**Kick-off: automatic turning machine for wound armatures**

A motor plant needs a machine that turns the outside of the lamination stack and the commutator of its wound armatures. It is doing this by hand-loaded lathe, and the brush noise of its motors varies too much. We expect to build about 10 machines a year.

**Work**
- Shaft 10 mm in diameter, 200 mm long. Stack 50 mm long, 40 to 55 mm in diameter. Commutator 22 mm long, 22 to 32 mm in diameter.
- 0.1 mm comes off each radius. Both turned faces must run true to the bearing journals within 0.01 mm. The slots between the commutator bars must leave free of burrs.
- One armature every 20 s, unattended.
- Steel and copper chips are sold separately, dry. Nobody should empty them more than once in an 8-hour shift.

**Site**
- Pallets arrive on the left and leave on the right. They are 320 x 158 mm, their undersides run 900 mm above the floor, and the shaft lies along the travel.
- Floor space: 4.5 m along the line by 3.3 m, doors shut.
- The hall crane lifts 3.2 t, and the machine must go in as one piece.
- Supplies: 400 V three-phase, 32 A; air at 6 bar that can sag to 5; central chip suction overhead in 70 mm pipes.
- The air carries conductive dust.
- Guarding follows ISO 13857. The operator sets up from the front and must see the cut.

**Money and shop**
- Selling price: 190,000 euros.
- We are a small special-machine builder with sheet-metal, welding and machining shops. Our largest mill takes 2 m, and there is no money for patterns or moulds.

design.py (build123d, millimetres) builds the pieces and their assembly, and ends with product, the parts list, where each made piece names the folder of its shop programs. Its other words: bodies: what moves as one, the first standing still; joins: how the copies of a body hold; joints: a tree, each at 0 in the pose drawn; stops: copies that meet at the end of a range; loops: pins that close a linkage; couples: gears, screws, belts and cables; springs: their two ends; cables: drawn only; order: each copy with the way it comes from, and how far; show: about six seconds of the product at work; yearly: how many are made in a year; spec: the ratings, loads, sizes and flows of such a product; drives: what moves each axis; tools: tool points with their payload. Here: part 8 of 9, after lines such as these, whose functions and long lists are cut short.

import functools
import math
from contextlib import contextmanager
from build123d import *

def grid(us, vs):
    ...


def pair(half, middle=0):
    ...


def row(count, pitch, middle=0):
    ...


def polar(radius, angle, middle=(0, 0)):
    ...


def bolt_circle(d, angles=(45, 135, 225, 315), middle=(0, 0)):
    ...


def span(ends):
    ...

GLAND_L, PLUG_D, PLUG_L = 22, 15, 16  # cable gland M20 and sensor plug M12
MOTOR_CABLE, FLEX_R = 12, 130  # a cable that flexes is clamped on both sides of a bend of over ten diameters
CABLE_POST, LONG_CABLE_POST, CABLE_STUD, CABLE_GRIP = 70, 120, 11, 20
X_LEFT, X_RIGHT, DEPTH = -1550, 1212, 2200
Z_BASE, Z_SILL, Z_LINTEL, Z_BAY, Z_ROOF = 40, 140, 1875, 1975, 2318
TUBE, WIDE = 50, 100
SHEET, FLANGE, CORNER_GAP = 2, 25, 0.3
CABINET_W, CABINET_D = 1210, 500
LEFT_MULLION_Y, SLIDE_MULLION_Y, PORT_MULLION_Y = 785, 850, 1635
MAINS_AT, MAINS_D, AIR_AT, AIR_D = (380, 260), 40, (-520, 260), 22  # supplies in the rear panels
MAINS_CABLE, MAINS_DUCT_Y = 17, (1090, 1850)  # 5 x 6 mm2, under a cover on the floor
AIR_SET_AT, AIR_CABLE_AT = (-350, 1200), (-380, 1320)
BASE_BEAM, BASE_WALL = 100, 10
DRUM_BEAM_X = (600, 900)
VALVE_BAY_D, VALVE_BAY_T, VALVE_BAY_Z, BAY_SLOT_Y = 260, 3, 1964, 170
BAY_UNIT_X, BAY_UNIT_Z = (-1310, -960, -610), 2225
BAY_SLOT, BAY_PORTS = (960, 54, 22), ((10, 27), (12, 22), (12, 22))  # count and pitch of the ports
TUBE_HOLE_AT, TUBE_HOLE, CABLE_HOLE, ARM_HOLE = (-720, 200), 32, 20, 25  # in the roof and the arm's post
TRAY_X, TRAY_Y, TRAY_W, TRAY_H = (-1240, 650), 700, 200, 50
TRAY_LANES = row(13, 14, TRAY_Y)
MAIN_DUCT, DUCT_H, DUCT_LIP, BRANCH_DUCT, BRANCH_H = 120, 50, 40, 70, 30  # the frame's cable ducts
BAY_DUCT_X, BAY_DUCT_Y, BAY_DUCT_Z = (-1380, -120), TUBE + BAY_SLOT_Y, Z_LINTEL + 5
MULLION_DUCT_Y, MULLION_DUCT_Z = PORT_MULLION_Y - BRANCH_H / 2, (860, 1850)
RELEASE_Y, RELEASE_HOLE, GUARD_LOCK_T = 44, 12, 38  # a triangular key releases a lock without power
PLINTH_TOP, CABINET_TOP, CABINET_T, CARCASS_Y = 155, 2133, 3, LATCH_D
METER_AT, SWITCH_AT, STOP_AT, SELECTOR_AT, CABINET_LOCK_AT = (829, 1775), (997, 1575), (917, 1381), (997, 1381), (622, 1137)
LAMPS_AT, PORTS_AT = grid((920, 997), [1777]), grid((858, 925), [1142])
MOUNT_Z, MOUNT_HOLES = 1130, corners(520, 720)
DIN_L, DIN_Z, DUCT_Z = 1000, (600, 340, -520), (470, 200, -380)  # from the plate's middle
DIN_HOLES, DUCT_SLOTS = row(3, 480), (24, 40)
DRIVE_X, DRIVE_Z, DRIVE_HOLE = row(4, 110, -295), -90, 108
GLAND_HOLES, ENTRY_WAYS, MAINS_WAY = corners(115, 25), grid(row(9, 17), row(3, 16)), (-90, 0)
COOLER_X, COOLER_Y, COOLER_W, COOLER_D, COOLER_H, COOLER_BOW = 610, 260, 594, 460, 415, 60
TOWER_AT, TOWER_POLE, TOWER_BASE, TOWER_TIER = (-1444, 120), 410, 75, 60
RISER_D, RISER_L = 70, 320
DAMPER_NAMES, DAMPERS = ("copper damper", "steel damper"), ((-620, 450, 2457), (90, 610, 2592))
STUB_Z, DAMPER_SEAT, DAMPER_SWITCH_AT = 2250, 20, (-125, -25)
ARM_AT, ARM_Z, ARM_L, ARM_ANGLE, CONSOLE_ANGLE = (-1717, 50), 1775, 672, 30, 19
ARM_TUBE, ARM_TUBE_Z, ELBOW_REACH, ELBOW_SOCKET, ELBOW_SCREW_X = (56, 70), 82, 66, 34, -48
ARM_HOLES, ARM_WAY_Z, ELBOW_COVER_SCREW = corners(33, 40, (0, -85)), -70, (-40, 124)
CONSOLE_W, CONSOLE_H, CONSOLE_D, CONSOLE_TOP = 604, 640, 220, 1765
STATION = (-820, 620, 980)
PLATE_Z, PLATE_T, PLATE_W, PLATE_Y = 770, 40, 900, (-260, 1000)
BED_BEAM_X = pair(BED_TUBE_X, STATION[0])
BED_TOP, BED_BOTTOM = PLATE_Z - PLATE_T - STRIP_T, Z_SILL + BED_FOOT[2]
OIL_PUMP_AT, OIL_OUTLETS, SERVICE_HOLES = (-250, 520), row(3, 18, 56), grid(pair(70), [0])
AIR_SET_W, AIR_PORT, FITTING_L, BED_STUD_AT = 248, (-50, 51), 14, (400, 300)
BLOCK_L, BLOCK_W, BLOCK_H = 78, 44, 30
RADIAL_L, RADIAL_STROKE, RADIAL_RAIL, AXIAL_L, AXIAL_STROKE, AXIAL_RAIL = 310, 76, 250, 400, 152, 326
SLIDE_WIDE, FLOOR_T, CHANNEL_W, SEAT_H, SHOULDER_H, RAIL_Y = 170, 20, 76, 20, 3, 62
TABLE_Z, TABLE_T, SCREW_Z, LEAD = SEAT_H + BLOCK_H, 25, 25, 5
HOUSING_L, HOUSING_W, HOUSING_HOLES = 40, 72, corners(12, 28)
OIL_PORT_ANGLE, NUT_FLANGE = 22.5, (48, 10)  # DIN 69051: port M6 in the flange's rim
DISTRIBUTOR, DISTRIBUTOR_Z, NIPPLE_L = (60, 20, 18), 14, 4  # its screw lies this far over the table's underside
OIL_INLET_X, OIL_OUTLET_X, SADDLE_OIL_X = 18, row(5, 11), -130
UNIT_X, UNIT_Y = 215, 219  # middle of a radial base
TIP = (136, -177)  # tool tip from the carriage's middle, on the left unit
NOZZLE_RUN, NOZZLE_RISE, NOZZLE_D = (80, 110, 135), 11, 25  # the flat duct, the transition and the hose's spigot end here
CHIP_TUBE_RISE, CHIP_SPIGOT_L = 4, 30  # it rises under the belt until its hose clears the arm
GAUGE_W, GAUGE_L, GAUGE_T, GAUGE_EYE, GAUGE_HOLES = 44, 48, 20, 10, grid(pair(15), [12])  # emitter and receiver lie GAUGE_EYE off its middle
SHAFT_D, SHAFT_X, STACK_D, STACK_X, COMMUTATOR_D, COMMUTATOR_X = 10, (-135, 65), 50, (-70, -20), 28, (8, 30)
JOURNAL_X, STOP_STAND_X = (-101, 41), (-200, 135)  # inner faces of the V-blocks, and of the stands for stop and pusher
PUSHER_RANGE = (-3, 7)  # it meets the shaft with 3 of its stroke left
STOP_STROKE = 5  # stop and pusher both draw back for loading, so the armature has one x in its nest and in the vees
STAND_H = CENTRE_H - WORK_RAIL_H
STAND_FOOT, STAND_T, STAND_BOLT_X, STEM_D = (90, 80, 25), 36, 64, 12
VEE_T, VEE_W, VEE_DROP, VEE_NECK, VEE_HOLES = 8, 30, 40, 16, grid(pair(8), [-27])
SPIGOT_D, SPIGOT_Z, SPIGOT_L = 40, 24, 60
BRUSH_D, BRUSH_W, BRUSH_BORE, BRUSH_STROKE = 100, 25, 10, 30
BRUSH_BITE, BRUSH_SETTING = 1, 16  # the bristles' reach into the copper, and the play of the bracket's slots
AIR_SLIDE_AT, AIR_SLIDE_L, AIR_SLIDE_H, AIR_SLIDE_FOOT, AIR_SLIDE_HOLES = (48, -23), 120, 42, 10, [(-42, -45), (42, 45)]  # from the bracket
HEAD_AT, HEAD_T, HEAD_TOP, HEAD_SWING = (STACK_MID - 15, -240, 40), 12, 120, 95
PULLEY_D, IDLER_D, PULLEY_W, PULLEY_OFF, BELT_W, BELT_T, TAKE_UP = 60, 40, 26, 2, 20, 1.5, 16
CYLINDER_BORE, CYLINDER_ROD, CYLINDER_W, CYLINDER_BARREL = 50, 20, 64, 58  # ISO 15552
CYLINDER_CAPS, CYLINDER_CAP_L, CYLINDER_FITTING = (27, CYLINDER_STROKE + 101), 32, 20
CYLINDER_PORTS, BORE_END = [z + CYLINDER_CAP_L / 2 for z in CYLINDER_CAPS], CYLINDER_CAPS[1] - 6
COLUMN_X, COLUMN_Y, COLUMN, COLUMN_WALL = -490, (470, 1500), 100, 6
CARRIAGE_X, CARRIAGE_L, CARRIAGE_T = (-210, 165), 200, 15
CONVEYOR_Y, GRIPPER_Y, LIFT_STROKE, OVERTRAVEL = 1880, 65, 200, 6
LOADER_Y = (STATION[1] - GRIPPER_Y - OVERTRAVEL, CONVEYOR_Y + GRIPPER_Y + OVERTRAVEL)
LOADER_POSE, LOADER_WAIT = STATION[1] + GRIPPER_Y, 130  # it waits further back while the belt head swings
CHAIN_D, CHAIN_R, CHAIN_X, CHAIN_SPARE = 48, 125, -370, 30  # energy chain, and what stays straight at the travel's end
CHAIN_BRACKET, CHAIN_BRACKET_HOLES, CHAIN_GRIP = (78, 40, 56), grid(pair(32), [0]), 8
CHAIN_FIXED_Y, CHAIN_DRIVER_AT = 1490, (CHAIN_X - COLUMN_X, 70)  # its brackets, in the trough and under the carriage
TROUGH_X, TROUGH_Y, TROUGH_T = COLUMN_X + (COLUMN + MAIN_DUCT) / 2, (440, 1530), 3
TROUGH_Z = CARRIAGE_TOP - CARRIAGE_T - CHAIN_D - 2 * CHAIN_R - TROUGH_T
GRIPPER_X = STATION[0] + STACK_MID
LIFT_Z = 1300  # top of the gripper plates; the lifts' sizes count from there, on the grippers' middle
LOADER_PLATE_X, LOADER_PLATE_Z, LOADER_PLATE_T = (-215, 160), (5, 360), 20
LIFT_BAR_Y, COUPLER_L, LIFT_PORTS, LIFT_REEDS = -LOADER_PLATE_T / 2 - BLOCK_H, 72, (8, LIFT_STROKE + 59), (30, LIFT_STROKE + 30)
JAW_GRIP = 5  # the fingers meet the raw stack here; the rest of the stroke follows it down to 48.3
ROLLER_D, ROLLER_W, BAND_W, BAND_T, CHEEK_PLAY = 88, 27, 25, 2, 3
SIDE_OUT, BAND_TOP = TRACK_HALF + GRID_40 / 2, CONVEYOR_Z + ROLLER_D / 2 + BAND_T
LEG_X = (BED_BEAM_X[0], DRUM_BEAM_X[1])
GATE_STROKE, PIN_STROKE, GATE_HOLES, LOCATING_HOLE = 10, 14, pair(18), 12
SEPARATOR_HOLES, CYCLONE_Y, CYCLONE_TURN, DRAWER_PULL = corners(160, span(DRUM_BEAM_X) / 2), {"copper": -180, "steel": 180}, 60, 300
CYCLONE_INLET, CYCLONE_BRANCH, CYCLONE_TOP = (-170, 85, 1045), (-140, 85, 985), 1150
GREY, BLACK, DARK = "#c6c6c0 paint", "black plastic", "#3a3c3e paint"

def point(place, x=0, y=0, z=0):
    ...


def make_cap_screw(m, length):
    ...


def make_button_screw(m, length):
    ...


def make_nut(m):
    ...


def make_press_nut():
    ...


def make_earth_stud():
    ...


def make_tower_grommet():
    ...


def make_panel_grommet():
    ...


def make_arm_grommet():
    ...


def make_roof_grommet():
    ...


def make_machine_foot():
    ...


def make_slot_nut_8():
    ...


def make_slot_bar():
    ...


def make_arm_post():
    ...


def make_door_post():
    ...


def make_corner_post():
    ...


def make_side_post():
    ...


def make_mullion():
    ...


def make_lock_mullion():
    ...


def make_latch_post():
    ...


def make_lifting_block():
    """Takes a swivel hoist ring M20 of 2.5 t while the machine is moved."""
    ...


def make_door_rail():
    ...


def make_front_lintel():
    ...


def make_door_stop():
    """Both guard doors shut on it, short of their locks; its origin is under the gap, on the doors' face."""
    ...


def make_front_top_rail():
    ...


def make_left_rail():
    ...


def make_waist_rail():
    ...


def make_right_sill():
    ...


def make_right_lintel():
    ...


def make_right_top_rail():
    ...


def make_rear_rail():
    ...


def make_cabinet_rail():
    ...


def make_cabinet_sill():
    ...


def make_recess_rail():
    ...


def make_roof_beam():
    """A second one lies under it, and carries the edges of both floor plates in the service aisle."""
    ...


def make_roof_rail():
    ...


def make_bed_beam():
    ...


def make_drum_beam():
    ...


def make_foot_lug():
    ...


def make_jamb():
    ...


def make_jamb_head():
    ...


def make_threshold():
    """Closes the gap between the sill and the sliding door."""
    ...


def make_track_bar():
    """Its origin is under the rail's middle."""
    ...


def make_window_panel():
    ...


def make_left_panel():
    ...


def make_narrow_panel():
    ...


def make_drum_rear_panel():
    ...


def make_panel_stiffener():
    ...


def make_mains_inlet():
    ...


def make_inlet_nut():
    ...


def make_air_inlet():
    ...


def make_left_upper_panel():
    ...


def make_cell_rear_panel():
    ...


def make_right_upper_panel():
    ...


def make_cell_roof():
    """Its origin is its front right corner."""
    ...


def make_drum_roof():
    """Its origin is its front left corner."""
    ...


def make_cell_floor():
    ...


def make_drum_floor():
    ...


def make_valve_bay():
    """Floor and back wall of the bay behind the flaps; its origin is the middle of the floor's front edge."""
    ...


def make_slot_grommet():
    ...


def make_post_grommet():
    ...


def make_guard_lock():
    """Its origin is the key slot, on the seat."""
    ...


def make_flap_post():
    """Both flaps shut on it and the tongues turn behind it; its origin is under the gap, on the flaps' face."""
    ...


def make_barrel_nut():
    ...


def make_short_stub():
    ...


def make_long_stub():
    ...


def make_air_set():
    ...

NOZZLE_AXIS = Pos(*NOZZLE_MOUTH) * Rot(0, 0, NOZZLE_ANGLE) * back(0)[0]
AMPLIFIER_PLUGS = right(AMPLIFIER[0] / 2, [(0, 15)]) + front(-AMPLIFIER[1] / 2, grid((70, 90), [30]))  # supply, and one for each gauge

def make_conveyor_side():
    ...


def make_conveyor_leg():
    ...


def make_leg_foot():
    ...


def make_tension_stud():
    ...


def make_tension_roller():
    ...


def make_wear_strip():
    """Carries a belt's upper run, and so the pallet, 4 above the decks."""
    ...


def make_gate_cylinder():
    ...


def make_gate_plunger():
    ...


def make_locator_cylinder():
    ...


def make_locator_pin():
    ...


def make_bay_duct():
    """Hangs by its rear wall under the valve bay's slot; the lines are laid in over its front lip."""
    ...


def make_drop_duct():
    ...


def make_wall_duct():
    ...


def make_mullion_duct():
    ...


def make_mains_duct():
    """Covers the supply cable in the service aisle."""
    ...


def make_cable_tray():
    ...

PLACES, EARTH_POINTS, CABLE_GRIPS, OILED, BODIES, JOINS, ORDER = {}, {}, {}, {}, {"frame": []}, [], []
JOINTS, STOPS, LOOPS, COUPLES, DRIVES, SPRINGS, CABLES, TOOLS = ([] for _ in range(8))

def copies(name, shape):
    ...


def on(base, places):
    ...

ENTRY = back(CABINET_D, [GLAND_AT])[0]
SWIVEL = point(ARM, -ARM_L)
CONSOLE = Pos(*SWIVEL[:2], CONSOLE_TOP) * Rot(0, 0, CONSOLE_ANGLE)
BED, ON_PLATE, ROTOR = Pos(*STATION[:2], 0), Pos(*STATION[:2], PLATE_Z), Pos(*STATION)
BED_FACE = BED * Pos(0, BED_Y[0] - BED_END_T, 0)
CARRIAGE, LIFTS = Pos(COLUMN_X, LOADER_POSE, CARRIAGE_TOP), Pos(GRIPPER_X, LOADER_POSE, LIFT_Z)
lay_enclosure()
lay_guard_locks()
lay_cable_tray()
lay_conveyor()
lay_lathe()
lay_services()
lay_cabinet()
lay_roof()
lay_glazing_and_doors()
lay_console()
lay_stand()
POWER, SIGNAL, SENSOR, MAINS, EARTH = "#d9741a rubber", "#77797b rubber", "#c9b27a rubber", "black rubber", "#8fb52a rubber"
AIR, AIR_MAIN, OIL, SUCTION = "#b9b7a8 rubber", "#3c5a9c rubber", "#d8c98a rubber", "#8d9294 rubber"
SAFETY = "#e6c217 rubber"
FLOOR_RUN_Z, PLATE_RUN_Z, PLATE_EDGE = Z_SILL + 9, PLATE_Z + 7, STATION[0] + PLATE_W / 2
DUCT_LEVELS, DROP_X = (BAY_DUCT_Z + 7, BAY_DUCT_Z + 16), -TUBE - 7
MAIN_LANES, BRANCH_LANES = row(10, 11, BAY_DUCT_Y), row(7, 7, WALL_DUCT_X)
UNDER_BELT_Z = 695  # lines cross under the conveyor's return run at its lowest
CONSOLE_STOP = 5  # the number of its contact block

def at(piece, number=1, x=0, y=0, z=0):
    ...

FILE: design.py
def carried(body, *spots):
    return [(body, spot) for spot in spots]


def flexing(spot, *bodies, radius=FLEX_R):
    """A corner where a cable flexes between two clamps; the bend runs from the first body to the last."""
    return (bodies[0], spot, bodies[-1], radius)


def line(d, finish, *corners, bend=5):
    """A cable by its corners, each a point, (body, point) or flexing(); the fixed ones are rounded to bend diameters."""
    corners = [c if isinstance(c[0], str) else ("frame", c) for c in corners]
    bodies, spots = [c[0] for c in corners], [Vector(*c[1]) for c in corners]
    legs = [b - a for a, b in zip(spots, spots[1:])]
    room = [leg.length * (0.9 if k in (0, len(legs) - 1) else 0.48) for k, leg in enumerate(legs)]
    through = [(bodies[0], spots[0], legs[0])]
    for k, (before, after) in enumerate(zip(legs, legs[1:]), 1):
        slope, (onto, radius) = math.tan(math.radians(before.get_angle(after) / 2)), corners[k][2:] or (bodies[k], 0)
        back_off = radius * slope or min(max(d, bend * d * slope), room[k - 1], room[k])
        through += [(bodies[k], spots[k] - before.normalized() * back_off, before), (onto, spots[k] + after.normalized() * back_off, after)]
    through.append((bodies[-1], spots[-1], legs[-1]))
    CABLES.append({"d": d, "finish": finish, "through": [[body, [round(v, 1) for v in spot], [round(v, 3) for v in way.normalized()]] for body, spot, way in through]})


def from_cabinet(start, lane):
    """From a device on the mounting plate, out through the cable entry."""
    x, _, z = point(ENTRY, *ENTRY_WAYS[2 * lane])
    return [start, (*start[:2], 480), (x, 380, z), (x, TRAY_LANES[lane], z)]


def from_drive(axis):
    return from_cabinet(at("Servo drive", (axis + 1) // 2, -15 if axis % 2 else 15, -95, 120), axis - 1)


def from_safety_relay(lane, to_x):
    """A cable of two channels from the relay's own terminals, in the tray's upper layer."""
    start, (x, _, z) = at("Safety relay", 1, 7 * lane - 18, -50, 72), point(ENTRY, *ENTRY_WAYS[2 * lane + 1])
    return along_tray([start, (*start[:2], 480), (x, 380, z), (x, TRAY_LANES[lane], z)], to_x, FLOOR_RUN_Z + 11)


def from_terminals(lane):
    return from_cabinet(at("Terminal strip", 2, 25 * lane - 240, -28, 20), lane)


def along_tray(way, to_x, z=FLOOR_RUN_Z):
    x, y, _ = way[-1]
    return way + [(x + math.copysign(160, to_x - x), y, z), (to_x, y, z)]


def along_bed_beam(way, k, y):
    """Out of the tray, tied along the right bed beam, and up beside the bed at y."""
    x = BED_BEAM_X[1] + 38 - 12 * k
    way = along_tray(way, x + 160) + [(x, v, FLOOR_RUN_Z + TRAY_H) for v in (way[-1][1], TRAY_Y + 130)]
    return way + [(x, TRAY_Y + 250, FLOOR_RUN_Z), (x, y, FLOOR_RUN_Z), (PLATE_EDGE + 50, y, 330)]


def bay_port(unit, port):
    count, pitch = BAY_PORTS[unit]
    return (BAY_UNIT_X[unit] + row(count, pitch)[port], TUBE + VALVE_BAY_D - VALVE_BAY_T - 21, BAY_UNIT_Z - 63)


def from_bay(unit, port, lane, to_x, level=0):
    """From a port in the valve bay down through the slot in its floor, and along the bay duct."""
    x, y, z = bay_port(unit, port)
    slot, run = (BAY_UNIT_X[unit] + 0.8 * (x - BAY_UNIT_X[unit]), BAY_DUCT_Y + 4 * lane - 18), (MAIN_LANES[lane], DUCT_LEVELS[level])
    return [(x, y, z), (x, y, z - 50), (*slot, VALVE_BAY_Z + 50), (*slot, run[1]), (slot[0] + math.copysign(130, to_x - x), *run), (to_x, *run)]


def down_drop_duct(unit, port, lane, z):
    """From the valve bay down the drop duct, and out of it toward the bed at z."""
    return from_bay(unit, port, lane, DROP_X) + [(x, MAIN_LANES[lane], z) for x in (DROP_X, DROP_X - 110)]


def along_bed_front(unit, port, lane, to_x):
    y, z = point(BED_FACE)[1] - 4, BED_TOP - 100 + 8 * lane
    return down_drop_duct(unit, port, lane, z) + [(PLATE_EDGE, y, z), (to_x, y, z)]


def to_brush_slide(unit, port, k):
    """In the ducts' upper layer, and along the bed plate's front edge to the end of the slide."""
    (x, y, z), lane, edge = at("Brush slide", 1, 12 - 12 * k, -AIR_SLIDE_L / 2, 6), 7 + k, STATION[1] + PLATE_Y[0] + 4 - 6 * k
    way = from_bay(unit, port, lane, DROP_X - 12, 1) + [(u, MAIN_LANES[lane], z) for u in (DROP_X - 12, DROP_X - 110)]
    return way + [(PLATE_EDGE, edge, z), (x, edge, z), (x, y, z)]


def drop_to_tray(lane, tray_lane):
    x, y, z = DROP_X - 110 + 14 * lane, MAIN_LANES[lane], FLOOR_RUN_Z + TRAY_H
    return [(DROP_X, y, z + 180), (x, y, z), (x, TRAY_LANES[tray_lane], z)]


def to_conveyor(unit, port, lane, end, z):
    """From the valve bay through the wall and mullion ducts, and along the conveyor at z to a port under it."""
    x, y, near = BRANCH_LANES[lane], MULLION_DUCT_Y + 6, CONVEYOR_Y - SIDE_OUT - 10
    way = from_bay(unit, port, lane + 3, x, 1) + [(x, y, DUCT_LEVELS[1]), (x, y, z)]
    return way + [(LEG_X[0], near, z), (end[0], near, z), (*end[:2], z), end]


def over_bay(unit, port, hole):
    """From a port in the valve bay up through a hole in the roof."""
    x, y, z = bay_port(unit, port)
    return [(x, y, z), (x, y, z - 90), (*hole, z - 90)]


def through_chain(x):
    """From the fixed bracket forward, up round the bend and back to the carriage's bracket; the bend moves half as far as the loader."""
    end, low = LOADER_POSE + CHAIN_DRIVER_AT[1], TROUGH_Z + TROUGH_T + CHAIN_D / 2
    middle = (end - CHAIN_BRACKET[1] / 2 - CHAIN_SPARE - (LOADER_POSE - LOADER_Y[0]) / 2, low + CHAIN_R)
    bend = bolt_circle(2 * CHAIN_R / math.cos(math.radians(22.5)), row(4, -45, 180), middle)
    return [(x, CHAIN_FIXED_Y, low), *carried("loader", *[(x, *spot) for spot in bend], (x, end, low + 2 * CHAIN_R))]

def to_loader(way, k):
    """From the tray up to the trough's rear end, through the energy chain, and up behind the carriage."""
    x, behind = row(3, 11, CHAIN_X)[k], TROUGH_Y[1] + 60
    chain = through_chain(x)
    y, z = LOADER_POSE + CARRIAGE_L / 2 + 55, chain[-1][1][2]
    way = along_bed_beam(way, 5 + k, STATION[1] + 680 + 14 * k) + [(x + 45, behind, PLATE_Z - 100), (x, behind, chain[0][2])]
    return way + chain + carried("loader", (x, y, z), (x, y, z + 130))


def lay_motor_cables():
    """The motors' angled plugs are turned to where their cables leave."""
    for k, number in enumerate((1, 3)):
        (x, y, z), lane = at("Servo case", number, 0, 37, -108), STATION[1] + 610 + 28 * k
        over = [(PLATE_EDGE + 50, lane, PLATE_Z + 40), (PLATE_EDGE - 90, lane, PLATE_RUN_Z), (x + 90 - 20 * k, lane, PLATE_RUN_Z)]
        line(MOTOR_CABLE, POWER, *along_bed_beam(from_drive(number), 2 * k, lane), *over, (x, lane, z), (x, y, z))

    def to_plug(body, number, way):
        """From the moving clamp along y, and round to the motor."""
        grip, (x, y, z) = CABLE_GRIPS[body, body], at("Servo case", number, 0, 37, -97)
        return carried(body, (grip[0], y + 80 * way, grip[2]), (x, y + 80 * way, z), (x, y + 10 * way, z))

    for number, body in ((2, "stack radial"), (4, "commutator radial")):  # a half circle rolls between the clamps
        (x, y, z), grip = CABLE_GRIPS[body, "frame"], CABLE_GRIPS[body, body]
        way, apex = along_tray(from_drive(number), x), y + CABLE_GRIP + RADIAL_STROKE / 2 + FLEX_R
        line(MOTOR_CABLE, POWER, *way, (x, way[-1][1], z), flexing((x, apex, z), body), flexing((grip[0], apex, grip[2]), body), *to_plug(body, number, -1))
    body, beside = "brush slide", PLATE_EDGE + 30
    (x, y, z), grip = CABLE_GRIPS[body, "frame"], CABLE_GRIPS[body, body]
    rise = [(beside, COLUMN_Y[0] + COLUMN, 330), (beside, COLUMN_Y[0] + COLUMN, 900), (beside, y, z)]
    line(MOTOR_CABLE, POWER, *along_tray(from_drive(5), PLATE_EDGE + 160), *rise, flexing((grip[0], y, z), "frame", body), *to_plug(body, 5, 1))
    (x, y, _), grip, plug = CABLE_GRIPS["head", "frame"], CABLE_GRIPS["head", "head"], at("Belt motor case", 1, 10, 47, -LONG_CABLE_POST)
    way = along_tray(from_drive(6), TRAY_X[0] - 130) + [(TRAY_X[0] - 130, y, FLOOR_RUN_Z), (x, y, FLOOR_RUN_Z)]
    bow = flexing((x, y, grip[2]), "frame", "head", radius=grip[1] - y - CABLE_GRIP / 2)  # round the head's pivot, so that the swing hardly changes its length
    line(MOTOR_CABLE, POWER, *way, bow, *carried("head", *[(x, plug[1] + 85, end[2]) for end in (grip, plug)], plug))
    x, y, z = at("Loader motor case", 1, 56, 0, -214)
    line(MOTOR_CABLE, POWER, *to_loader(from_drive(7), 1), *carried("loader", (x + 150, y, z), (x, y, z)))
    line(CHAIN_D, BLACK, *through_chain(CHAIN_X))
    way, (x, y, z) = from_cabinet(at("Terminal strip", 3, -70, -28, 20), 12), at("Conveyor motor", 1, 96, -165 - GLAND_L, 29)
    covered = [(MAINS_AT[0] + 20, v, Z_BASE + 6) for v in (MAINS_DUCT_Y[0] - 60, MAINS_DUCT_Y[1] + 60)]
    line(9, MAINS, *way[:-1], (way[-1][0], 850, way[-1][2]), *covered, (DRUM_BEAM_X[0] - BASE_BEAM, y, FLOOR_RUN_Z), (x, y, FLOOR_RUN_Z), (x, y, z))


PANEL_WIRES = (  # each end: piece, number, and its terminal's place on the piece
    (("Circuit breaker", 3, 0, -42.5), ("Contactor", 1, -12, -42.5)),
    (("Contactor", 2, -12, -42.5), ("Servo drive", 1, -12, 95)),
    (("Contactor", 2, -4, -42.5), ("Motor starter", 1, -12, -48.5)),
    (("Motor starter", 1, 12, -48.5), ("Terminal strip", 3, -70, 28)),
    (("Circuit breaker", 2, 0, -42.5), ("Power supply", 1, -20, -62.5)),
    (("Power supply", 1, 20, -62.5), ("Fuse strip", 1, -17, -45)),
    (("Fuse strip", 1, -6, -45), ("Controller", 1, 130, 62.5)),
    (("Fuse strip", 1, 2, -45), ("Safety relay", 1, 12, 50)),
    (("Fuse strip", 1, 10, -45), ("Terminal strip", 1, -85, 28)),
    (("Fuse strip", 1, 18, -45), ("Terminal strip", 2, -70, 28)),
    (("Controller", 1, 10, 62.5), ("Motor starter", 1, 4, -48.5)),
    (("Safety relay", 1, -12, -50), ("Servo drive", len(DRIVE_X), 30, 95)),
    (("Safety relay", 1, 0, 50), ("Contactor", 1, 12, -42.5)),
    (("Contactor", 1, 16, -42.5), ("Contactor", 2, 12, -42.5)),
    (("Safety relay", 1, 0, -50), ("Terminal strip", 1, 60, -28)),
    (("Controller", 1, 130, -62.5), ("Terminal strip", 1, -20, -28)),
    (("Controller", 1, -30, -62.5), ("Servo drive", 1, 30, 95)),
    (("Controller", 1, -110, -62.5), ("Terminal strip", 2, -30, 28)),
    (("Safety relay", 1, 12, -50), ("Controller", 1, 90, -62.5)),
    (("Terminal strip", 3, -10, 28), ("Earth terminals", 1, -30, 28)),
    (("Mains terminals", 1, 20, 28), ("Earth terminals", 1, 10, 28)),
)


def into_duct(piece, number, u, v):
    """From a terminal through the nearest slot of the next wiring duct."""
    x, y, z = at(piece, number, u, v, 25)
    duct = min((MOUNT_Z + level for level in DUCT_Z if (MOUNT_Z + level - z) * v > 0), key=lambda level: abs(level - z))
    slot = min(row(*DUCT_SLOTS, CABINET_W / 2), key=lambda spot: abs(spot - x))
    return [(x, y, z), (x, y, z + math.copysign(10, v)), (slot, y, duct - math.copysign(40, v)), (slot, y, duct)]


def lay_cabinet_wiring():
    door, hinge_x = "right cabinet door", CABINET_W - 90
    start, (entry_x, _, entry_z) = at("Mains terminals", 1, 0, -28, 20), point(ENTRY, *MAINS_WAY)
    (x, y, z), low = at("Mains inlet", z=-55), Z_BASE + MAINS_CABLE / 2 + 1
    line(MAINS_CABLE, MAINS, start, (*start[:2], 480), (entry_x, 340, entry_z), (entry_x, 850, entry_z), (x, MAINS_DUCT_Y[0] - 60, low), (x, MAINS_DUCT_Y[1] + 60, low), (x, y - 90, z), (x, y, z))
    ends = [at(piece, 1, u, v, w) for piece, u, v, w in (("Main breaker", 0, -42.5, 30), ("Main breaker", 0, -75, 30), ("Main breaker", -45, -75, 30), ("Main breaker", -45, 85, 12), ("Circuit breaker", -12, 85, 12), ("Circuit breaker", -12, 42.5, 30))]
    line(10, MAINS, *ends, bend=3)
    for side, end in ((1, at("Mains terminals", 1, -10, 28, 20)), (-1, at("Main breaker", 1, 0, 42.5, 30))):
        x, y, z = at("Switch block", 1, 0, side * 50, 55)
        bow = z - side * 90
        line(14, MAINS, *carried(door, (x, y, z), (x, y, bow)), (hinge_x, 100, bow - side * 120), (hinge_x, 200, end[2] + 70), (end[0], 340, end[2] + 70), (*end[:2], end[2] + 70), end)
    for k, spot in enumerate((*LAMPS_AT, SELECTOR_AT, STOP_AT)):
        (x, y, z), end = at("Contact block", k + 1, z=44), at("Terminal strip", 1, 20 * k, 28, 20)
        line(5, SIGNAL, *carried(door, (x, y, z), (x, 100, z), (hinge_x - 40, 100, 1250)), (hinge_x, 150 + 6 * k, 1050), (hinge_x, 340, end[2] + 50), (*end[:2], end[2] + 50), end)
    x, y, z = at("Circuit breaker", 1, 0, -42.5, 40)
    line(9, MAINS, (x, y, z), (x, y, z - 45), (x, 300, z - 45), (x, 300, CABINET_TOP - 150), *[(COOLER_X - 90, COOLER_Y + 120, level) for level in (CABINET_TOP - 80, Z_ROOF + SHEET)])
    for piece, count, crown in (("Circuit breaker", 3, 42.5), ("Contactor", 2, 42.5), ("Servo drive", len(DRIVE_X), 95)):
        for number in range(1, count):
            ends = [[at(piece, n, x, crown + rise, 30) for rise in (0, 30)] for n, x in ((number, 12), (number + 1, -12))]
            line(4.5, MAINS, *ends[0], *ends[1][::-1])
    for number in range(1, len(DRIVE_X)):  # field bus and safe torque off, from drive to drive
        ends = [[at("Servo drive", n, -18, v, z) for z in (206, 246)] for n, v in ((number, 55), (number + 1, 0))]
        line(6, SIGNAL, *ends[0], *ends[1][::-1])
    for a, b in PANEL_WIRES:
        start, end = into_duct(*a), into_duct(*b)
        line(5, MAINS, *start, *([] if start[-1][2] == end[-1][2] else [(75, *way[-1][1:]) for way in (start, end)]), *end[::-1], bend=3)
    for k, (x, y, z) in enumerate([at("Hour meter", z=-35), at("Service port", 1, z=-30), at("Service port", 2, z=-30)]):
        end = at("Controller", 1, 160 - 20 * k, 62.5, 80) if k else at("Terminal strip", 1, -20, 28, 20)
        line(5, SIGNAL, *carried(door, (x, y, z), (x, 110, z), (hinge_x - 40, 110, 1240)), (hinge_x, 180 + 6 * k, 1050), (hinge_x, 330, end[2] + 50), (*end[:2], end[2] + 50), end)


def lay_earthing():
    for door, post in (("left guard door", "arm post"), ("right guard door", "door post"), ("left cabinet door", "left side"), ("right cabinet door", "right side"), ("rear door", "corner post")):
        (body, a), (_, b) = EARTH_POINTS[door][1], EARTH_POINTS[post][1]
        line(4, EARTH, *EARTH_POINTS[door], (body, (*a[:2], a[2] - 110)), (*b[:2], b[2] - 110), *EARTH_POINTS[post][::-1])
    for side, u in (("left side", -10), ("right side", 10)):
        x, y, z = at("Earth terminals", 1, u, -28, 20)
        stud = EARTH_POINTS[side][1][1]
        line(5, EARTH, (x, y, z), (x, y, stud[2]), (stud[0], y, stud[2]), *EARTH_POINTS[side][::-1])
    start, (x, _, z), stud = at("Earth terminals", 1, -30, -28, 20), point(ENTRY, *ENTRY_WAYS[-2]), EARTH_POINTS["door post"][1][1]
    behind, past_duct = CABINET_D + TUBE + 20, -TUBE - DUCT_H - 90
    line(6, EARTH, start, (*start[:2], z), (x, 380, z), (x, behind, z), (past_duct, behind, z), (past_duct, stud[1], z), *EARTH_POINTS["door post"][::-1])
    line(6, EARTH, *EARTH_POINTS["door post"], (past_duct, stud[1], BED_STUD_AT[1]), *EARTH_POINTS["bed"][::-1])


def lay_console_wiring():
    blocks = range(CONSOLE_STOP + 1, len(PLACES["Contact block"]) + 1)
    for number, x in zip(blocks, row(len(blocks), 16)):
        ends = [[at(piece, n, u, v, z) for z in zs] for piece, n, u, v, zs in (("Contact block", number, 0, 0, (44, 95)), ("Operator panel", 1, x, -115, (-100, -70)))]
        line(3, SIGNAL, *carried("console", *ends[0], *ends[1]))
    line(4, MAINS, *carried("console", at("Keyboard"), at("Keyboard", z=-25), point(CONSOLE, z=-CONSOLE_H - 35), at("Operator panel", z=-CONSOLE_D / 2), at("Operator panel", z=-70)))


def through_arm(lane, level, side, end):
    """Along the bay duct, and through post, arm and coupling into the console; side keeps two cables apart."""
    way_z, tube_z, y = ARM_Z + ARM_WAY_Z, ARM_Z + ARM_TUBE_Z, ARM_AT[1] + side
    drop = (SWIVEL[0], SWIVEL[1] + side)
    way = [(X_LEFT + WIDE, MAIN_LANES[lane], DUCT_LEVELS[level]), (X_LEFT + WIDE, y, way_z), (ARM_AT[0], y, way_z)]
    return way + carried("arm", (ARM_AT[0], y, tube_z), (*drop, tube_z)) + carried("console", (*drop, end[2]), end)


def lay_safety_circuit():
    """Stop buttons, guard locks and the dump valve are wired to the safety relay in two channels, past controller and field bus."""

    def up_to_bay(lane):
        x, y, z = DROP_X - 63 + 9 * lane, MAIN_LANES[lane], FLOOR_RUN_Z + TRAY_H
        return from_safety_relay(lane, x + 160) + [(x, TRAY_LANES[lane], z), (x, y, z), (DROP_X - 12, y, z + 120), (DROP_X - 12, y, DUCT_LEVELS[1])]

    def to_rear_wall(lane, to_x):
        x, y, z, beam_top = 10 * lane - 20, DEPTH - WIDE - 8 * lane, FLOOR_RUN_Z + TRAY_H, Z_BASE + TUBE + 4
        way = from_safety_relay(lane, x + 100) + [(x, TRAY_LANES[lane], z), (x, TRAY_Y + 130, z), (x, TRAY_Y + 300, beam_top)]
        return way + [(x, y - 150, beam_top), (x, y, FLOOR_RUN_Z), (to_x, y, FLOOR_RUN_Z), (to_x, DEPTH - 35, 400)]

    stop_button = [at("Contact block", CONSOLE_STOP, z=z) for z in (110, 44)]
    line(6, SAFETY, *up_to_bay(0), *through_arm(0, 1, 5, stop_button[0]), ("console", stop_button[1]), bend=3)
    for number in (1, 2):
        x, y, z = at("Guard lock", number, 0, 90, GUARD_LOCK_T)
        line(6, SAFETY, *up_to_bay(number), (x + 110, MAIN_LANES[number], DUCT_LEVELS[1]), (x, MAIN_LANES[number], z), (x, y, z))
    x, y, z = at("Guard lock", 3, 0, 110, 8)
    line(6, SAFETY, *to_rear_wall(3, x + 60), (x + 60, y, z), (x, y, z))
    (x, y, z), hole = at("Air set", 1, 31, 31, 56), AIR_CABLE_AT
    line(7, SAFETY, *to_rear_wall(4, hole[0]), (hole[0], DEPTH - 35, hole[1]), (hole[0], y, hole[1]), (x, y, z), bend=4)
    switch = at("Air set", 1, 100, 31, 56)
    line(4.5, SENSOR, (x - 8, y, z), (x - 8, y, z + 35), (*switch[:2], z + 35), switch)
    x, y, z = at("Bolt lock", 1, -15, -45, 20)
    sill = [(X_RIGHT - TUBE - 6, v, Z_BASE + 6) for v in (SLIDE_MULLION_Y, PORT_MULLION_Y)]  # in the corner behind the sill, out of the doorway
    line(7, SAFETY, *from_safety_relay(5, x - 120), *sill, (*sill[1][:2], z - 260), (sill[1][0], y, z - 160), (x, y, z - 70), (x, y, z))
    lock, box = at("Bolt lock", 1, -15, 45, 20), at("Stop box", 1, 0, -34, 35)
    line(6, SAFETY, lock, (*lock[:2], lock[2] + 40), (*box[:2], box[2] - 45), box)


def lay_control_cables():
    def up_drop_duct(lane, tray_lane):
        rise = drop_to_tray(lane, tray_lane)[::-1]
        return along_tray(from_terminals(tray_lane), rise[0][0] + 160) + rise

    line(10, SIGNAL, *up_drop_duct(1, 8), *from_bay(0, 7, 1, DROP_X)[::-1])
    line(10, SIGNAL, *up_drop_duct(0, 9), (DROP_X, MAIN_LANES[0], DUCT_LEVELS[0]), *through_arm(0, 0, -3, at("Operator panel", 1, 0, 60, -70)), bend=3)
    box = at("Sensor box", 2, -14, 35, 14)
    duct = point(LIFTS, LOADER_PLATE_X[1], -6, LOADER_PLATE_Z[1] + 50)
    line(8, SIGNAL, *to_loader(from_terminals(10), 2),
         *carried("loader", (COLUMN_X, *duct[1:]), (box[0] - 60, *duct[1:]), (box[0] - 60, box[1] - 10, box[2] + 50), (*box[:2], box[2] + 40), box))
    line(7, SIGNAL, at("Input station", 1, 140, 0, 20), at("Valve terminal", 1, -140, 0, 20))
    line(7, SIGNAL, at("Valve terminal", 1, 140, 38, 20), at("Valve terminal", 2, -140, 38, 20))
    line(5, SIGNAL, *carried("loader", at("Sensor box", 2, -14, -35, 14), at("Sensor box", 1, -14, 35, 14)))
    box, valves = at("Sensor box", 2, 14, 35, 14), at("Loader valves", 1, -20, 35, 14)
    line(5, SIGNAL, *carried("loader", box, *[(*end[:2], duct[2] + 55) for end in (box, valves)], valves))
    line(7, SIGNAL, *over_bay(0, 0, TOWER_AT), at("Tower base", 1, z=16))
    for number in (1, 2):
        hole, (x, y, z) = polar(8, 180 * number, TUBE_HOLE_AT), at("Damper switch", number, 0, -31, 17)
        line(4.5, SENSOR, *over_bay(0, number, hole), (*hole, Z_ROOF + 30), (x, y, Z_ROOF + 30), (x, y, z))
    (x, y, z), *gauge_plugs = (point(plug, z=PLUG_L) for plug in on(PLACES["Gauge amplifier"][0], AMPLIFIER_PLUGS))
    line(6, SENSOR, *down_drop_duct(0, 4, 8, z), (PLATE_EDGE, y, z), (x, y, z))
    x, y, z = at("Oil pump", 1, -15, 60, 56)
    way = along_bed_front(0, 3, 4, STATION[0] + 60)
    line(6, SENSOR, *way, *[(u, way[-1][1], BED_TOP - 35) for u in (STATION[0], x + 100)], (x, y, z + 45), (x, y, z))
    line(4.5, SENSOR, *to_brush_slide(0, 5, 0))
    reed = at("Head cylinder", 1, CYLINDER_BARREL / 2, 0, 90)
    line(4.5, SENSOR, *along_bed_front(0, 8, 7, reed[0] + 160), *carried("head cylinder", (reed[0] + 60, *reed[1:]), reed))
    plugs = [at(piece, number, 18, 0, -45) for piece, number in (("Gate cylinder", 2), ("Locator cylinder", 1), ("Gate cylinder", 1))]
    low = plugs[0][2] - 30
    line(6, SENSOR, *to_conveyor(0, 9, 6, plugs[0], UNDER_BELT_Z))
    for a, b in zip(plugs, plugs[1:]):
        line(4.5, SENSOR, (a[0] + 6, *a[1:]), (a[0] + 6, a[1], low), (*b[:2], low), b)
    for number, word, end in zip((1, 2), ("stack", "commutator"), gauge_plugs):
        x, y, z = at("Laser gauge", number, 0, GAUGE_L / 2, GAUGE_T / 2)
        line(4.5, MAINS, *carried(f"{word} axial", (x, y, z), (x, y + 180, z + 40)), (end[0], y + 260, z + 75), (end[0], y - 240, z + 75), (end[0], y - 340, z - 50), (*end[:2], z - 50), end, bend=10)


def lay_loader_sensors():
    edge = GRIPPER_X + LOADER_PLATE_X[0] - 20
    for number, height in enumerate(LIFT_REEDS, 1):
        near, far = ([at("Sensor box", number, u, 22, z) for z in (48, 88)] for u in (12, -12))
        reed, rear = at("Lift cylinder", 1, -13.5, 0, height), [at("Lift cylinder", 2, 0, y, height) for y in (-40, -13.5)]
        line(4, MAINS, *carried("loader", *near, (reed[0] - 16, near[1][1], reed[2]), (reed[0] - 16, *reed[1:]), reed))
        line(4, MAINS, *carried("loader", *far, (edge, *far[1][1:]), (edge, *rear[0][1:]), *rear))
    for number, word, u in ((1, "front", 12), (2, "rear", -12)):
        socket, (_, y, z) = [at("Sensor box", 1, u, -22, out) for out in (48, 72)], at("Gripper", number, z=35)
        slack = (*socket[1][:2], z - 80)
        line(4, MAINS, *carried("loader", *socket, slack), *carried(f"{word} lift", (GRIPPER_X - 120, y, z - 60), (GRIPPER_X - 90, y, z), (GRIPPER_X - 18, y, z)))


def lay_air():
    outlet, (x, y, z) = at("Air set", 1, AIR_SET_W / 2 + 2 * FITTING_L, *AIR_PORT), at("Air inlet", z=22)
    line(16, AIR_MAIN, outlet, (outlet[0] - 100, *outlet[1:]), (outlet[0] - 100, outlet[1], 700), (x, y + 110, z), (x, y, z))
    (x, y, z), beside, over_tray = at("Air inlet", z=-40), -WIDE / 2 - 7, FLOOR_RUN_Z + TRAY_H + 20
    floor_run = [(-190, 500, over_tray), (-190, 860, over_tray), (beside, 1050, Z_BASE + 6), (beside, 1900, Z_BASE + 6), (-200, y - 110, z)]
    line(10, AIR_MAIN, *down_drop_duct(2, 0, 3, 420), *floor_run, (x, y - 110, z), (x, y, z))
    for k in (1, 2):
        line(4, AIR, *to_brush_slide(1, 6 + k, k))
    line(10, AIR_MAIN, at("Valve terminal", 2, -140, 0, 20), at("Valve terminal", 1, 140, 0, 20))
    x, y, z = at("Loader valves", 1, 30, 35, 14)
    crown = LIFT_Z + LOADER_PLATE_Z[1] + 25
    line(8, AIR_MAIN, *to_loader(from_bay(2, 1, 2, DROP_X) + drop_to_tray(2, 7), 0), *carried("loader", (COLUMN_X, y, crown), (x, y, crown), (x, y, z)))
    for port, (x, y, z) in zip((10, 11), (at("Head cylinder", 1, 0, -CYLINDER_W / 2 - CYLINDER_FITTING, z) for z in CYLINDER_PORTS)):
        line(6, AIR, *along_bed_front(1, port, port - 5, x + 260), *carried("head cylinder", (x + 90, y - 70, z - 30), (x, y - 70, z), (x, y, z)))
    x, y, z = at("Pusher cylinder", 1, z=-STAND_T - 40)
    line(4, AIR, *down_drop_duct(1, 9, 9, z + 20), (-300, y, z), (x, y, z))
    (x, y, z), face, edge, low = at("Stop cylinder", 1, z=-STAND_T - 34), point(BED_FACE)[1] - 4, STATION[1] + PLATE_Y[0] - 8, BED_TOP - 20
    way = from_bay(1, 6, 6, DROP_X - 12, 1) + [(u, MAIN_LANES[6], low) for u in (DROP_X - 12, DROP_X - 110)] + [(PLATE_EDGE, face, low), (x, face, low)]
    line(4, AIR, *way, (x - 50, edge, low), (x - 50, edge, PLATE_RUN_Z), (x - 50, y - 90, PLATE_RUN_Z), (x - 50, y, z), (x, y, z))
    gates = [at(piece, number, 0, y, -45 - FITTING_L) for piece, number in (("Gate cylinder", 1), ("Gate cylinder", 2), ("Locator cylinder", 1)) for y in pair(20)]
    for lane, end in enumerate(gates):
        line(6, AIR, *to_conveyor(2, lane + 6, lane, end, UNDER_BELT_Z - 7 - 7 * lane))
    for port, (number, y) in enumerate(grid((1, 2), (-105, -145)), 2):
        hole, (x, y, z) = polar(8, (60, 120, 240, 300)[port - 2], TUBE_HOLE_AT), at("Damper", number, -54, y, 0)
        across = [(*hole, Z_ROOF + 35), (x - 60, y, Z_ROOF + 35)] if number > 1 else [(*hole, Z_ROOF + 50)]
        line(6, AIR, *over_bay(2, port, hole), *across, (x - 60, y, z), (x, y, z))
    for side in (-1, 1):  # the grippers' valves are fed through the regulator
        ends = [at("Loader valves", 1, 6 - 7 * side, 35, 22), at("Grip regulator", 1, 28 * side, 6, 22)]
        line(6, AIR_MAIN, *carried("loader", ends[0], *[(*end[:2], LIFT_Z + LOADER_PLATE_Z[1] + 55 - 6 * side) for end in ends], ends[1]), bend=10)
    for number, word in enumerate(("front", "rear"), 1):
        lift, grip = (at("Loader valves", 1, x, -49, 18) for x in row(4, 20)[2 * number - 2:2 * number])
        for side, height in zip(pair(3), LIFT_PORTS):
            x, port = lift[0] + side, at("Lift cylinder", number, 0, -16 - FITTING_L / 2, height)
            out = at("Lift cylinder", number, 0, -50, height)
            line(4, AIR, *carried("loader", (x, *lift[1:]), (x, lift[1], lift[2] - 35), (x, out[1], lift[2] - 35), (x, *out[1:]), out, port))
            x, (_, y, z) = grip[0] + side, at("Gripper", number, 0, 5 * side, 35)
            line(4, AIR, *carried("loader", (x, *grip[1:]), (x, grip[1], z - 110)), *carried(f"{word} lift", (GRIPPER_X + 60, y, z - 80), (GRIPPER_X + 50, y, z), (GRIPPER_X + 18, y, z)))


def lay_oil():
    """Two outlets of the pump wet the V-blocks; the third feeds a distributor on each of the four tool slides."""
    main, *outlets = (at("Oil pump", 1, 38, 8, z) for z in OIL_OUTLETS)
    for start, face, way in zip(outlets, JOURNAL_X, (-1, 1)):
        x = face + way * VEE_T / 2
        run_x = STATION[0] + x if way > 0 else start[0]
        rise = [(*start[:2], 570), (start[0] + 50, start[1], 570), (start[0] + 80, start[1], 500), (run_x, start[1], 500)] if way > 0 else []  # under the head cylinder
        up_stand = [point(ROTOR, x, y, z) for y, z in ((-58, 8 - STAND_H), (-25, -70), (-25, -2), (-9, -2))]
        line(4, OIL, start, *rise, (run_x, start[1], PLATE_RUN_Z), (run_x, STATION[1] - 90, PLATE_RUN_Z), *up_stand)
    side, behind = STATION[0] - 345, STATION[1] + 580
    tee = (STATION[0], behind - 80, PLATE_RUN_Z)
    line(6, OIL, main, (*main[:2], 680), (side, main[1], 680), (side, main[1], PLATE_RUN_Z), (side, behind, PLATE_RUN_Z), (tee[0], behind, PLATE_RUN_Z), tee, bend=3)
    for k, (body, (channel_at, distributor, hand)) in enumerate(OILED.items()):
        start, (x, y, z) = (tee[0], tee[1] + 15 * k, tee[2]), point(distributor, OIL_INLET_X, 0, DISTRIBUTOR[2] + NIPPLE_L)
        line(4, OIL, start, (start[0], start[1] + 130, z + 15), *carried(body, (x, y + 110, z), (x, y, z)), bend=10)
        across = channel_at.inverse() * distributor
        outlets = sorted((point(across, u, -DISTRIBUTOR[1] / 2 - NIPPLE_L, DISTRIBUTOR[2] / 2) for u in OIL_OUTLET_X), key=lambda spot: spot[0] - abs(spot[1]))
        near, far, gap, low, high = RAIL_Y + BLOCK_W / 2 - 1, BLOCK_W / 2 - RAIL_Y, HOUSING_W / 2 + 2, TABLE_Z - 10, TABLE_Z - 3
        port = [(HOUSING_L / 2 + NUT_FLANGE[1] / 2, *polar(NUT_FLANGE[0] / 2 + out, OIL_PORT_ANGLE, (0, SCREW_Z))) for out in (17, NIPPLE_L)]
        to_far = {way: [(way * 4, near, low), (way * 4, gap, high), (way * 24, gap, high), (way * 24, far, high)] for way in (-1, 1)}
        ways = [[(-14, near, low)], to_far[-1], [(0, near, low), (0, gap, low), *port], to_far[1], [(14, near, low)]]  # three pass between the near blocks
        for (u, v, w), way in zip(outlets, ways):
            turn = [(way[0][0], abs(v), low)] if u > SLIDE_WIDE / 2 else []  # round the saddle's lower edge
            line(2.5, OIL, *carried(body, *[point(channel_at, a, hand * b, c) for a, b, c in [(u, abs(v), w), (u, abs(v), low), *turn, *way]]), bend=3)


def lay_suction():
    """Wire-spiral hoses, which bend to 1.5 diameters."""

    def on_cyclone(metal, x, y, z):
        return point(PLACES["Chip separator"][0] * Pos(0, CYCLONE_Y[metal], 0) * Rot(0, 0, CYCLONE_TURN), x, y, z)

    def to_inlet(metal, z):
        """Along the chain's trough and the conveyor at z, so that the aisle stays free."""
        before, inlet = (on_cyclone(metal, CYCLONE_INLET[0] - out, *CYCLONE_INLET[1:]) for out in (90, 0))
        over = [(before[0] - 200, before[1], z + 85)] if metal == "steel" else []  # past the first cyclone
        return [(beside, 520, z), (beside, before[1], z), (100, before[1], z + 85), *over, before, inlet]

    beside, (steel, copper) = TROUGH_X + MAIN_DUCT / 2 + 25, (at("Hood spigot", number, z=SPIGOT_L) for number in (1, 2))
    line(46, SUCTION, steel, (steel[0], 425, steel[2]), (-740, 300, 860), (-480, 300, 860), (beside, 300, 1100), *to_inlet("steel", 1150), bend=3)
    line(46, SUCTION, copper, (copper[0], 440, copper[2]), (-700, 380, copper[2]), (beside, 380, copper[2]), (beside, 380, 1040), *to_inlet("copper", 1100), bend=3)
    spigots = {
        "stack": [at("Nozzle spigot", z=CHIP_SPIGOT_L + out) for out in (0, 60)],
        "commutator": [at("Commutator nozzle", 1, -u, v, w) for u, v, w in (point(NOZZLE_AXIS, 0, NOZZLE_RISE, NOZZLE_RUN[2] + out) for out in (0, 90))],
    }
    for (word, start), metal, lane, out, level in zip(spigots.items(), ("steel", "copper"), (1375, 1335), (90, 130), (750, 800)):
        (x, y, z), rest = on_cyclone(metal, *CYCLONE_BRANCH), PLATE_Z + 17
        bow = [(start[1][0], 1150, start[1][2]), (start[1][0] - 40, lane, rest), (PLATE_EDGE + out, lane, rest)]
        line(NOZZLE_D + 6, SUCTION, *carried(f"{word} axial", *start), *bow, (PLATE_EDGE + out, y, level), (x, y, level), (x, y, z), bend=3)
    for metal, (x, y, _), between in (("steel", DAMPERS[1], []), ("copper", DAMPERS[0], [(DAMPERS[0][0], 850, 2100)])):
        outlet = on_cyclone(metal, 0, 0, CYCLONE_TOP)
        line(RISER_D + 6, SUCTION, outlet, (*outlet[:2], 2100), *between, (x, y, 2100), (x, y, STUB_Z), bend=2)


lay_motor_cables()
lay_cabinet_wiring()
lay_earthing()
lay_console_wiring()
lay_safety_circuit()
lay_control_cables()
lay_loader_sensors()
lay_air()
lay_oil()
lay_suction()

# ================================================================ the cycle
STACK_FEED, COMMUTATOR_FEED = (d / 2 - UNIT_Y - TIP[1] for d in (STACK_D, COMMUTATOR_D))
STACK_CUT = [TIP[0] - UNIT_X - x for x in STACK_X]
COMMUTATOR_CUT = [TIP[0] - UNIT_X + x for x in (COMMUTATOR_X[1], COMMUTATOR_X[0] + 2)]


def spun(angle):
    return {"belt": angle, "rotor": -angle * (PULLEY_D + BELT_T) / (STACK_D + BELT_T), "brush": angle}


def conveyed(angle):
    return {"conveyor": angle, "pallet": math.radians(angle) * ROLLER_D / 2}


# A pallet leaves, stack and commutator are turned, the brush deburrs, and the loader grips the finished armature.
SHOW = [
    {"move": {"door handle": 90}, "seconds": 0.3},
    {"move": {"right guard door": 110, "console": 20}, "seconds": 0.6},
    {"move": {"left guard door": 80, "gate": GATE_STROKE, "locator": PIN_STROKE}, "seconds": 0.5},
    {"move": {**spun(360), "stack axial": STACK_CUT[0], "stack radial": STACK_FEED, "loader": LOADER_WAIT, "copper damper": 90}, "seconds": 0.4},
    {"move": {**spun(1440), "stack axial": STACK_CUT[1], "loader": span(LOADER_Y) / 2, **conveyed(270)}, "seconds": 1, "steady": True},
    {"move": {**spun(1800), "stack radial": 0, "copper damper": 0, "steel damper": 90}, "seconds": 0.3, "steady": True},
    {"move": {**spun(2160), "stack axial": 0, "commutator axial": COMMUTATOR_CUT[0]}, "seconds": 0.3, "steady": True},
    {"move": {**spun(2400), "commutator radial": COMMUTATOR_FEED}, "seconds": 0.2, "steady": True},
    {"move": {**spun(3060), "commutator axial": COMMUTATOR_CUT[1], "loader": LOADER_WAIT, **conveyed(420)}, "seconds": 0.6, "steady": True},
    {"move": {**spun(3400), "commutator radial": 0, "brush slide": BRUSH_STROKE - BRUSH_BITE}, "seconds": 0.3, "steady": True},
    {"move": spun(3740), "seconds": 0.3, "steady": True},
    {"move": {**spun(3960), "brush slide": 0}, "seconds": 0.2, "steady": True},
    {"move": {"head": HEAD_SWING, "pusher": PUSHER_RANGE[1], "axial stop": STOP_STROKE, "gate": 0, "queue gate": GATE_STROKE}, "seconds": 0.5},
    {"move": {"loader": 0, "commutator axial": 0}, "seconds": 0.3},
    {"move": {"front lift": LIFT_STROKE}, "seconds": 0.6},
    {"move": {"front jaw": JAW_GRIP}, "seconds": 0.3},
]


if __name__ == "__main__":
    assembly = Compound(children=[
        *copies("Door rail", make_door_rail()),  # Door rail
        *copies("Arm post", make_arm_post()),  # Arm post
        *copies("Door post", make_door_post()),  # Door post
        *copies("Left rail", make_left_rail()),  # Left rail
        *copies("Corner post", make_corner_post()),  # Corner post
        *copies("Rear rail", make_rear_rail()),  # Rear rail
        *copies("Right sill", make_right_sill()),  # Right sill
        *copies("Side post", make_side_post()),  # Side post
        *copies("Cabinet sill", make_cabinet_sill()),  # Cabinet sill
        *copies("Cabinet rail", make_cabinet_rail()),  # Cabinet rail
        *copies("Recess rail", make_recess_rail()),  # Recess rail
        *copies("Drop duct", make_drop_duct()),  # Drop duct
        *copies("Roof beam", make_roof_beam()),  # Roof beam
        *copies("Bed beam", make_bed_beam()),  # Bed beam
        *copies("Foot lug", make_foot_lug()),  # Foot lug
        *copies("Cell floor", make_cell_floor()),  # Cell floor
        *copies("Drum beam", make_drum_beam()),  # Drum beam
        *copies("Drum floor", make_drum_floor()),  # Drum floor
        *copies("Mains duct", make_mains_duct()),  # Mains duct
        *copies("Lifting block", make_lifting_block()),  # Lifting block
        *copies("Front lintel", make_front_lintel()),  # Front lintel
        *copies("Door stop", make_door_stop()),  # Door stop
        *copies("Front top rail", make_front_top_rail()),  # Front top rail
        *copies("Right lintel", make_right_lintel()),  # Right lintel
        *copies("Right top rail", make_right_top_rail()),  # Right top rail
        *copies("Roof rail", make_roof_rail()),  # Roof rail
        *copies("Mullion", make_mullion()),  # Mullion
        *copies("Waist rail", make_waist_rail()),  # Waist rail
        *copies("Jamb", make_jamb()),  # Jamb
        *copies("Lock mullion", make_lock_mullion()),  # Lock mullion
        *copies("Jamb head", make_jamb_head()),  # Jamb head
        *copies("Threshold", make_threshold()),  # Threshold

        *copies("Track bar", make_track_bar()),  # Track bar
        *copies("Valve bay", make_valve_bay()),  # Valve bay
        *copies("Bay duct", make_bay_duct()),  # Bay duct
        *copies("Wall duct", make_wall_duct()),  # Wall duct
        *copies("Mullion duct", make_mullion_duct()),  # Mullion duct
        *copies("Window panel", make_window_panel()),  # Window panel
        *copies("Left panel", make_left_panel()),  # Left panel
        *copies("Narrow panel", make_narrow_panel()),  # Narrow panel
        *copies("Left upper panel", make_left_upper_panel()),  # Left upper panel
        *copies("Right upper panel", make_right_upper_panel()),  # Right upper panel
        *copies("Latch post", make_latch_post()),  # Latch post
        *copies("Cell rear panel", make_cell_rear_panel()),  # Cell rear panel
        *copies("Drum rear panel", make_drum_rear_panel()),  # Drum rear panel
        *copies("Panel stiffener", make_panel_stiffener()),  # Panel stiffener
        *copies("Cell roof", make_cell_roof()),  # Cell roof
        *copies("Press nut", make_press_nut()),  # Press nut
        *copies("Drum roof", make_drum_roof()),  # Drum roof
        *copies("Flap post", make_flap_post()),  # Flap post
        *copies("Short stub", make_short_stub()),  # Short stub
        *copies("Long stub", make_long_stub()),  # Long stub
        *copies("Earth stud", make_earth_stud()),  # Earth stud
        *copies("Machine foot", make_machine_foot()),  # Machine foot
        *copies("Nut M16", make_nut(16)),  # Nut M16
        *copies("Post grommet", make_post_grommet()),  # Post grommet
        *copies("Arm grommet", make_arm_grommet()),  # Arm grommet
        *copies("Tower grommet", make_tower_grommet()),  # Tower grommet
        *copies("Roof grommet", make_roof_grommet()),  # Roof grommet
        *copies("Slot grommet", make_slot_grommet()),  # Slot grommet
        *copies("Mains inlet", make_mains_inlet()),  # Mains inlet
        *copies("Inlet nut", make_inlet_nut()),  # Inlet nut
        *copies("Air inlet", make_air_inlet()),  # Air inlet
        *copies("Barrel nut", make_barrel_nut()),  # Barrel nut
        *copies("Panel grommet", make_panel_grommet()),  # Panel grommet
        *copies("Air set", make_air_set()),  # Air set
        *copies("Cap screw M6x12", make_cap_screw(6, 12)),  # Cap screw M6x12
        *copies("Guard lock", make_guard_lock()),  # Guard lock
        *copies("Cap screw M5x30", make_cap_screw(5, 30)),  # Cap screw M5x30
        *copies("Cable tray", make_cable_tray()),  # Cable tray
        *copies("Button screw M8x14", make_button_screw(8, 14)),  # Button screw M8x14
        *copies("Conveyor side", make_conveyor_side()),  # Conveyor side
        *copies("Wear strip", make_wear_strip()),  # Wear strip
        *copies("Conveyor leg", make_conveyor_leg()),  # Conveyor leg
        *copies("Slot nut 8", make_slot_nut_8()),  # Slot nut 8
        *copies("Leg foot", make_leg_foot()),  # Leg foot
        *copies("Cap screw M8x30", make_cap_screw(8, 30)),  # Cap screw M8x30
        *copies("Tension stud", make_tension_stud()),  # Tension stud
        *copies("Tension roller", make_tension_roller()),  # Tension roller
        *copies("Gate cylinder", make_gate_cylinder()),  # Gate cylinder
        *copies("Gate plunger", make_gate_plunger()),  # Gate plunger
        *copies("Locator cylinder", make_locator_cylinder()),  # Locator cylinder
        *copies("Locator pin", make_locator_pin()),  # Locator pin
        *copies("Cap screw M8x50", make_cap_screw(8, 50)),  # Cap screw M8x50
        *copies("Slot bar", make_slot_bar()),  # Slot bar
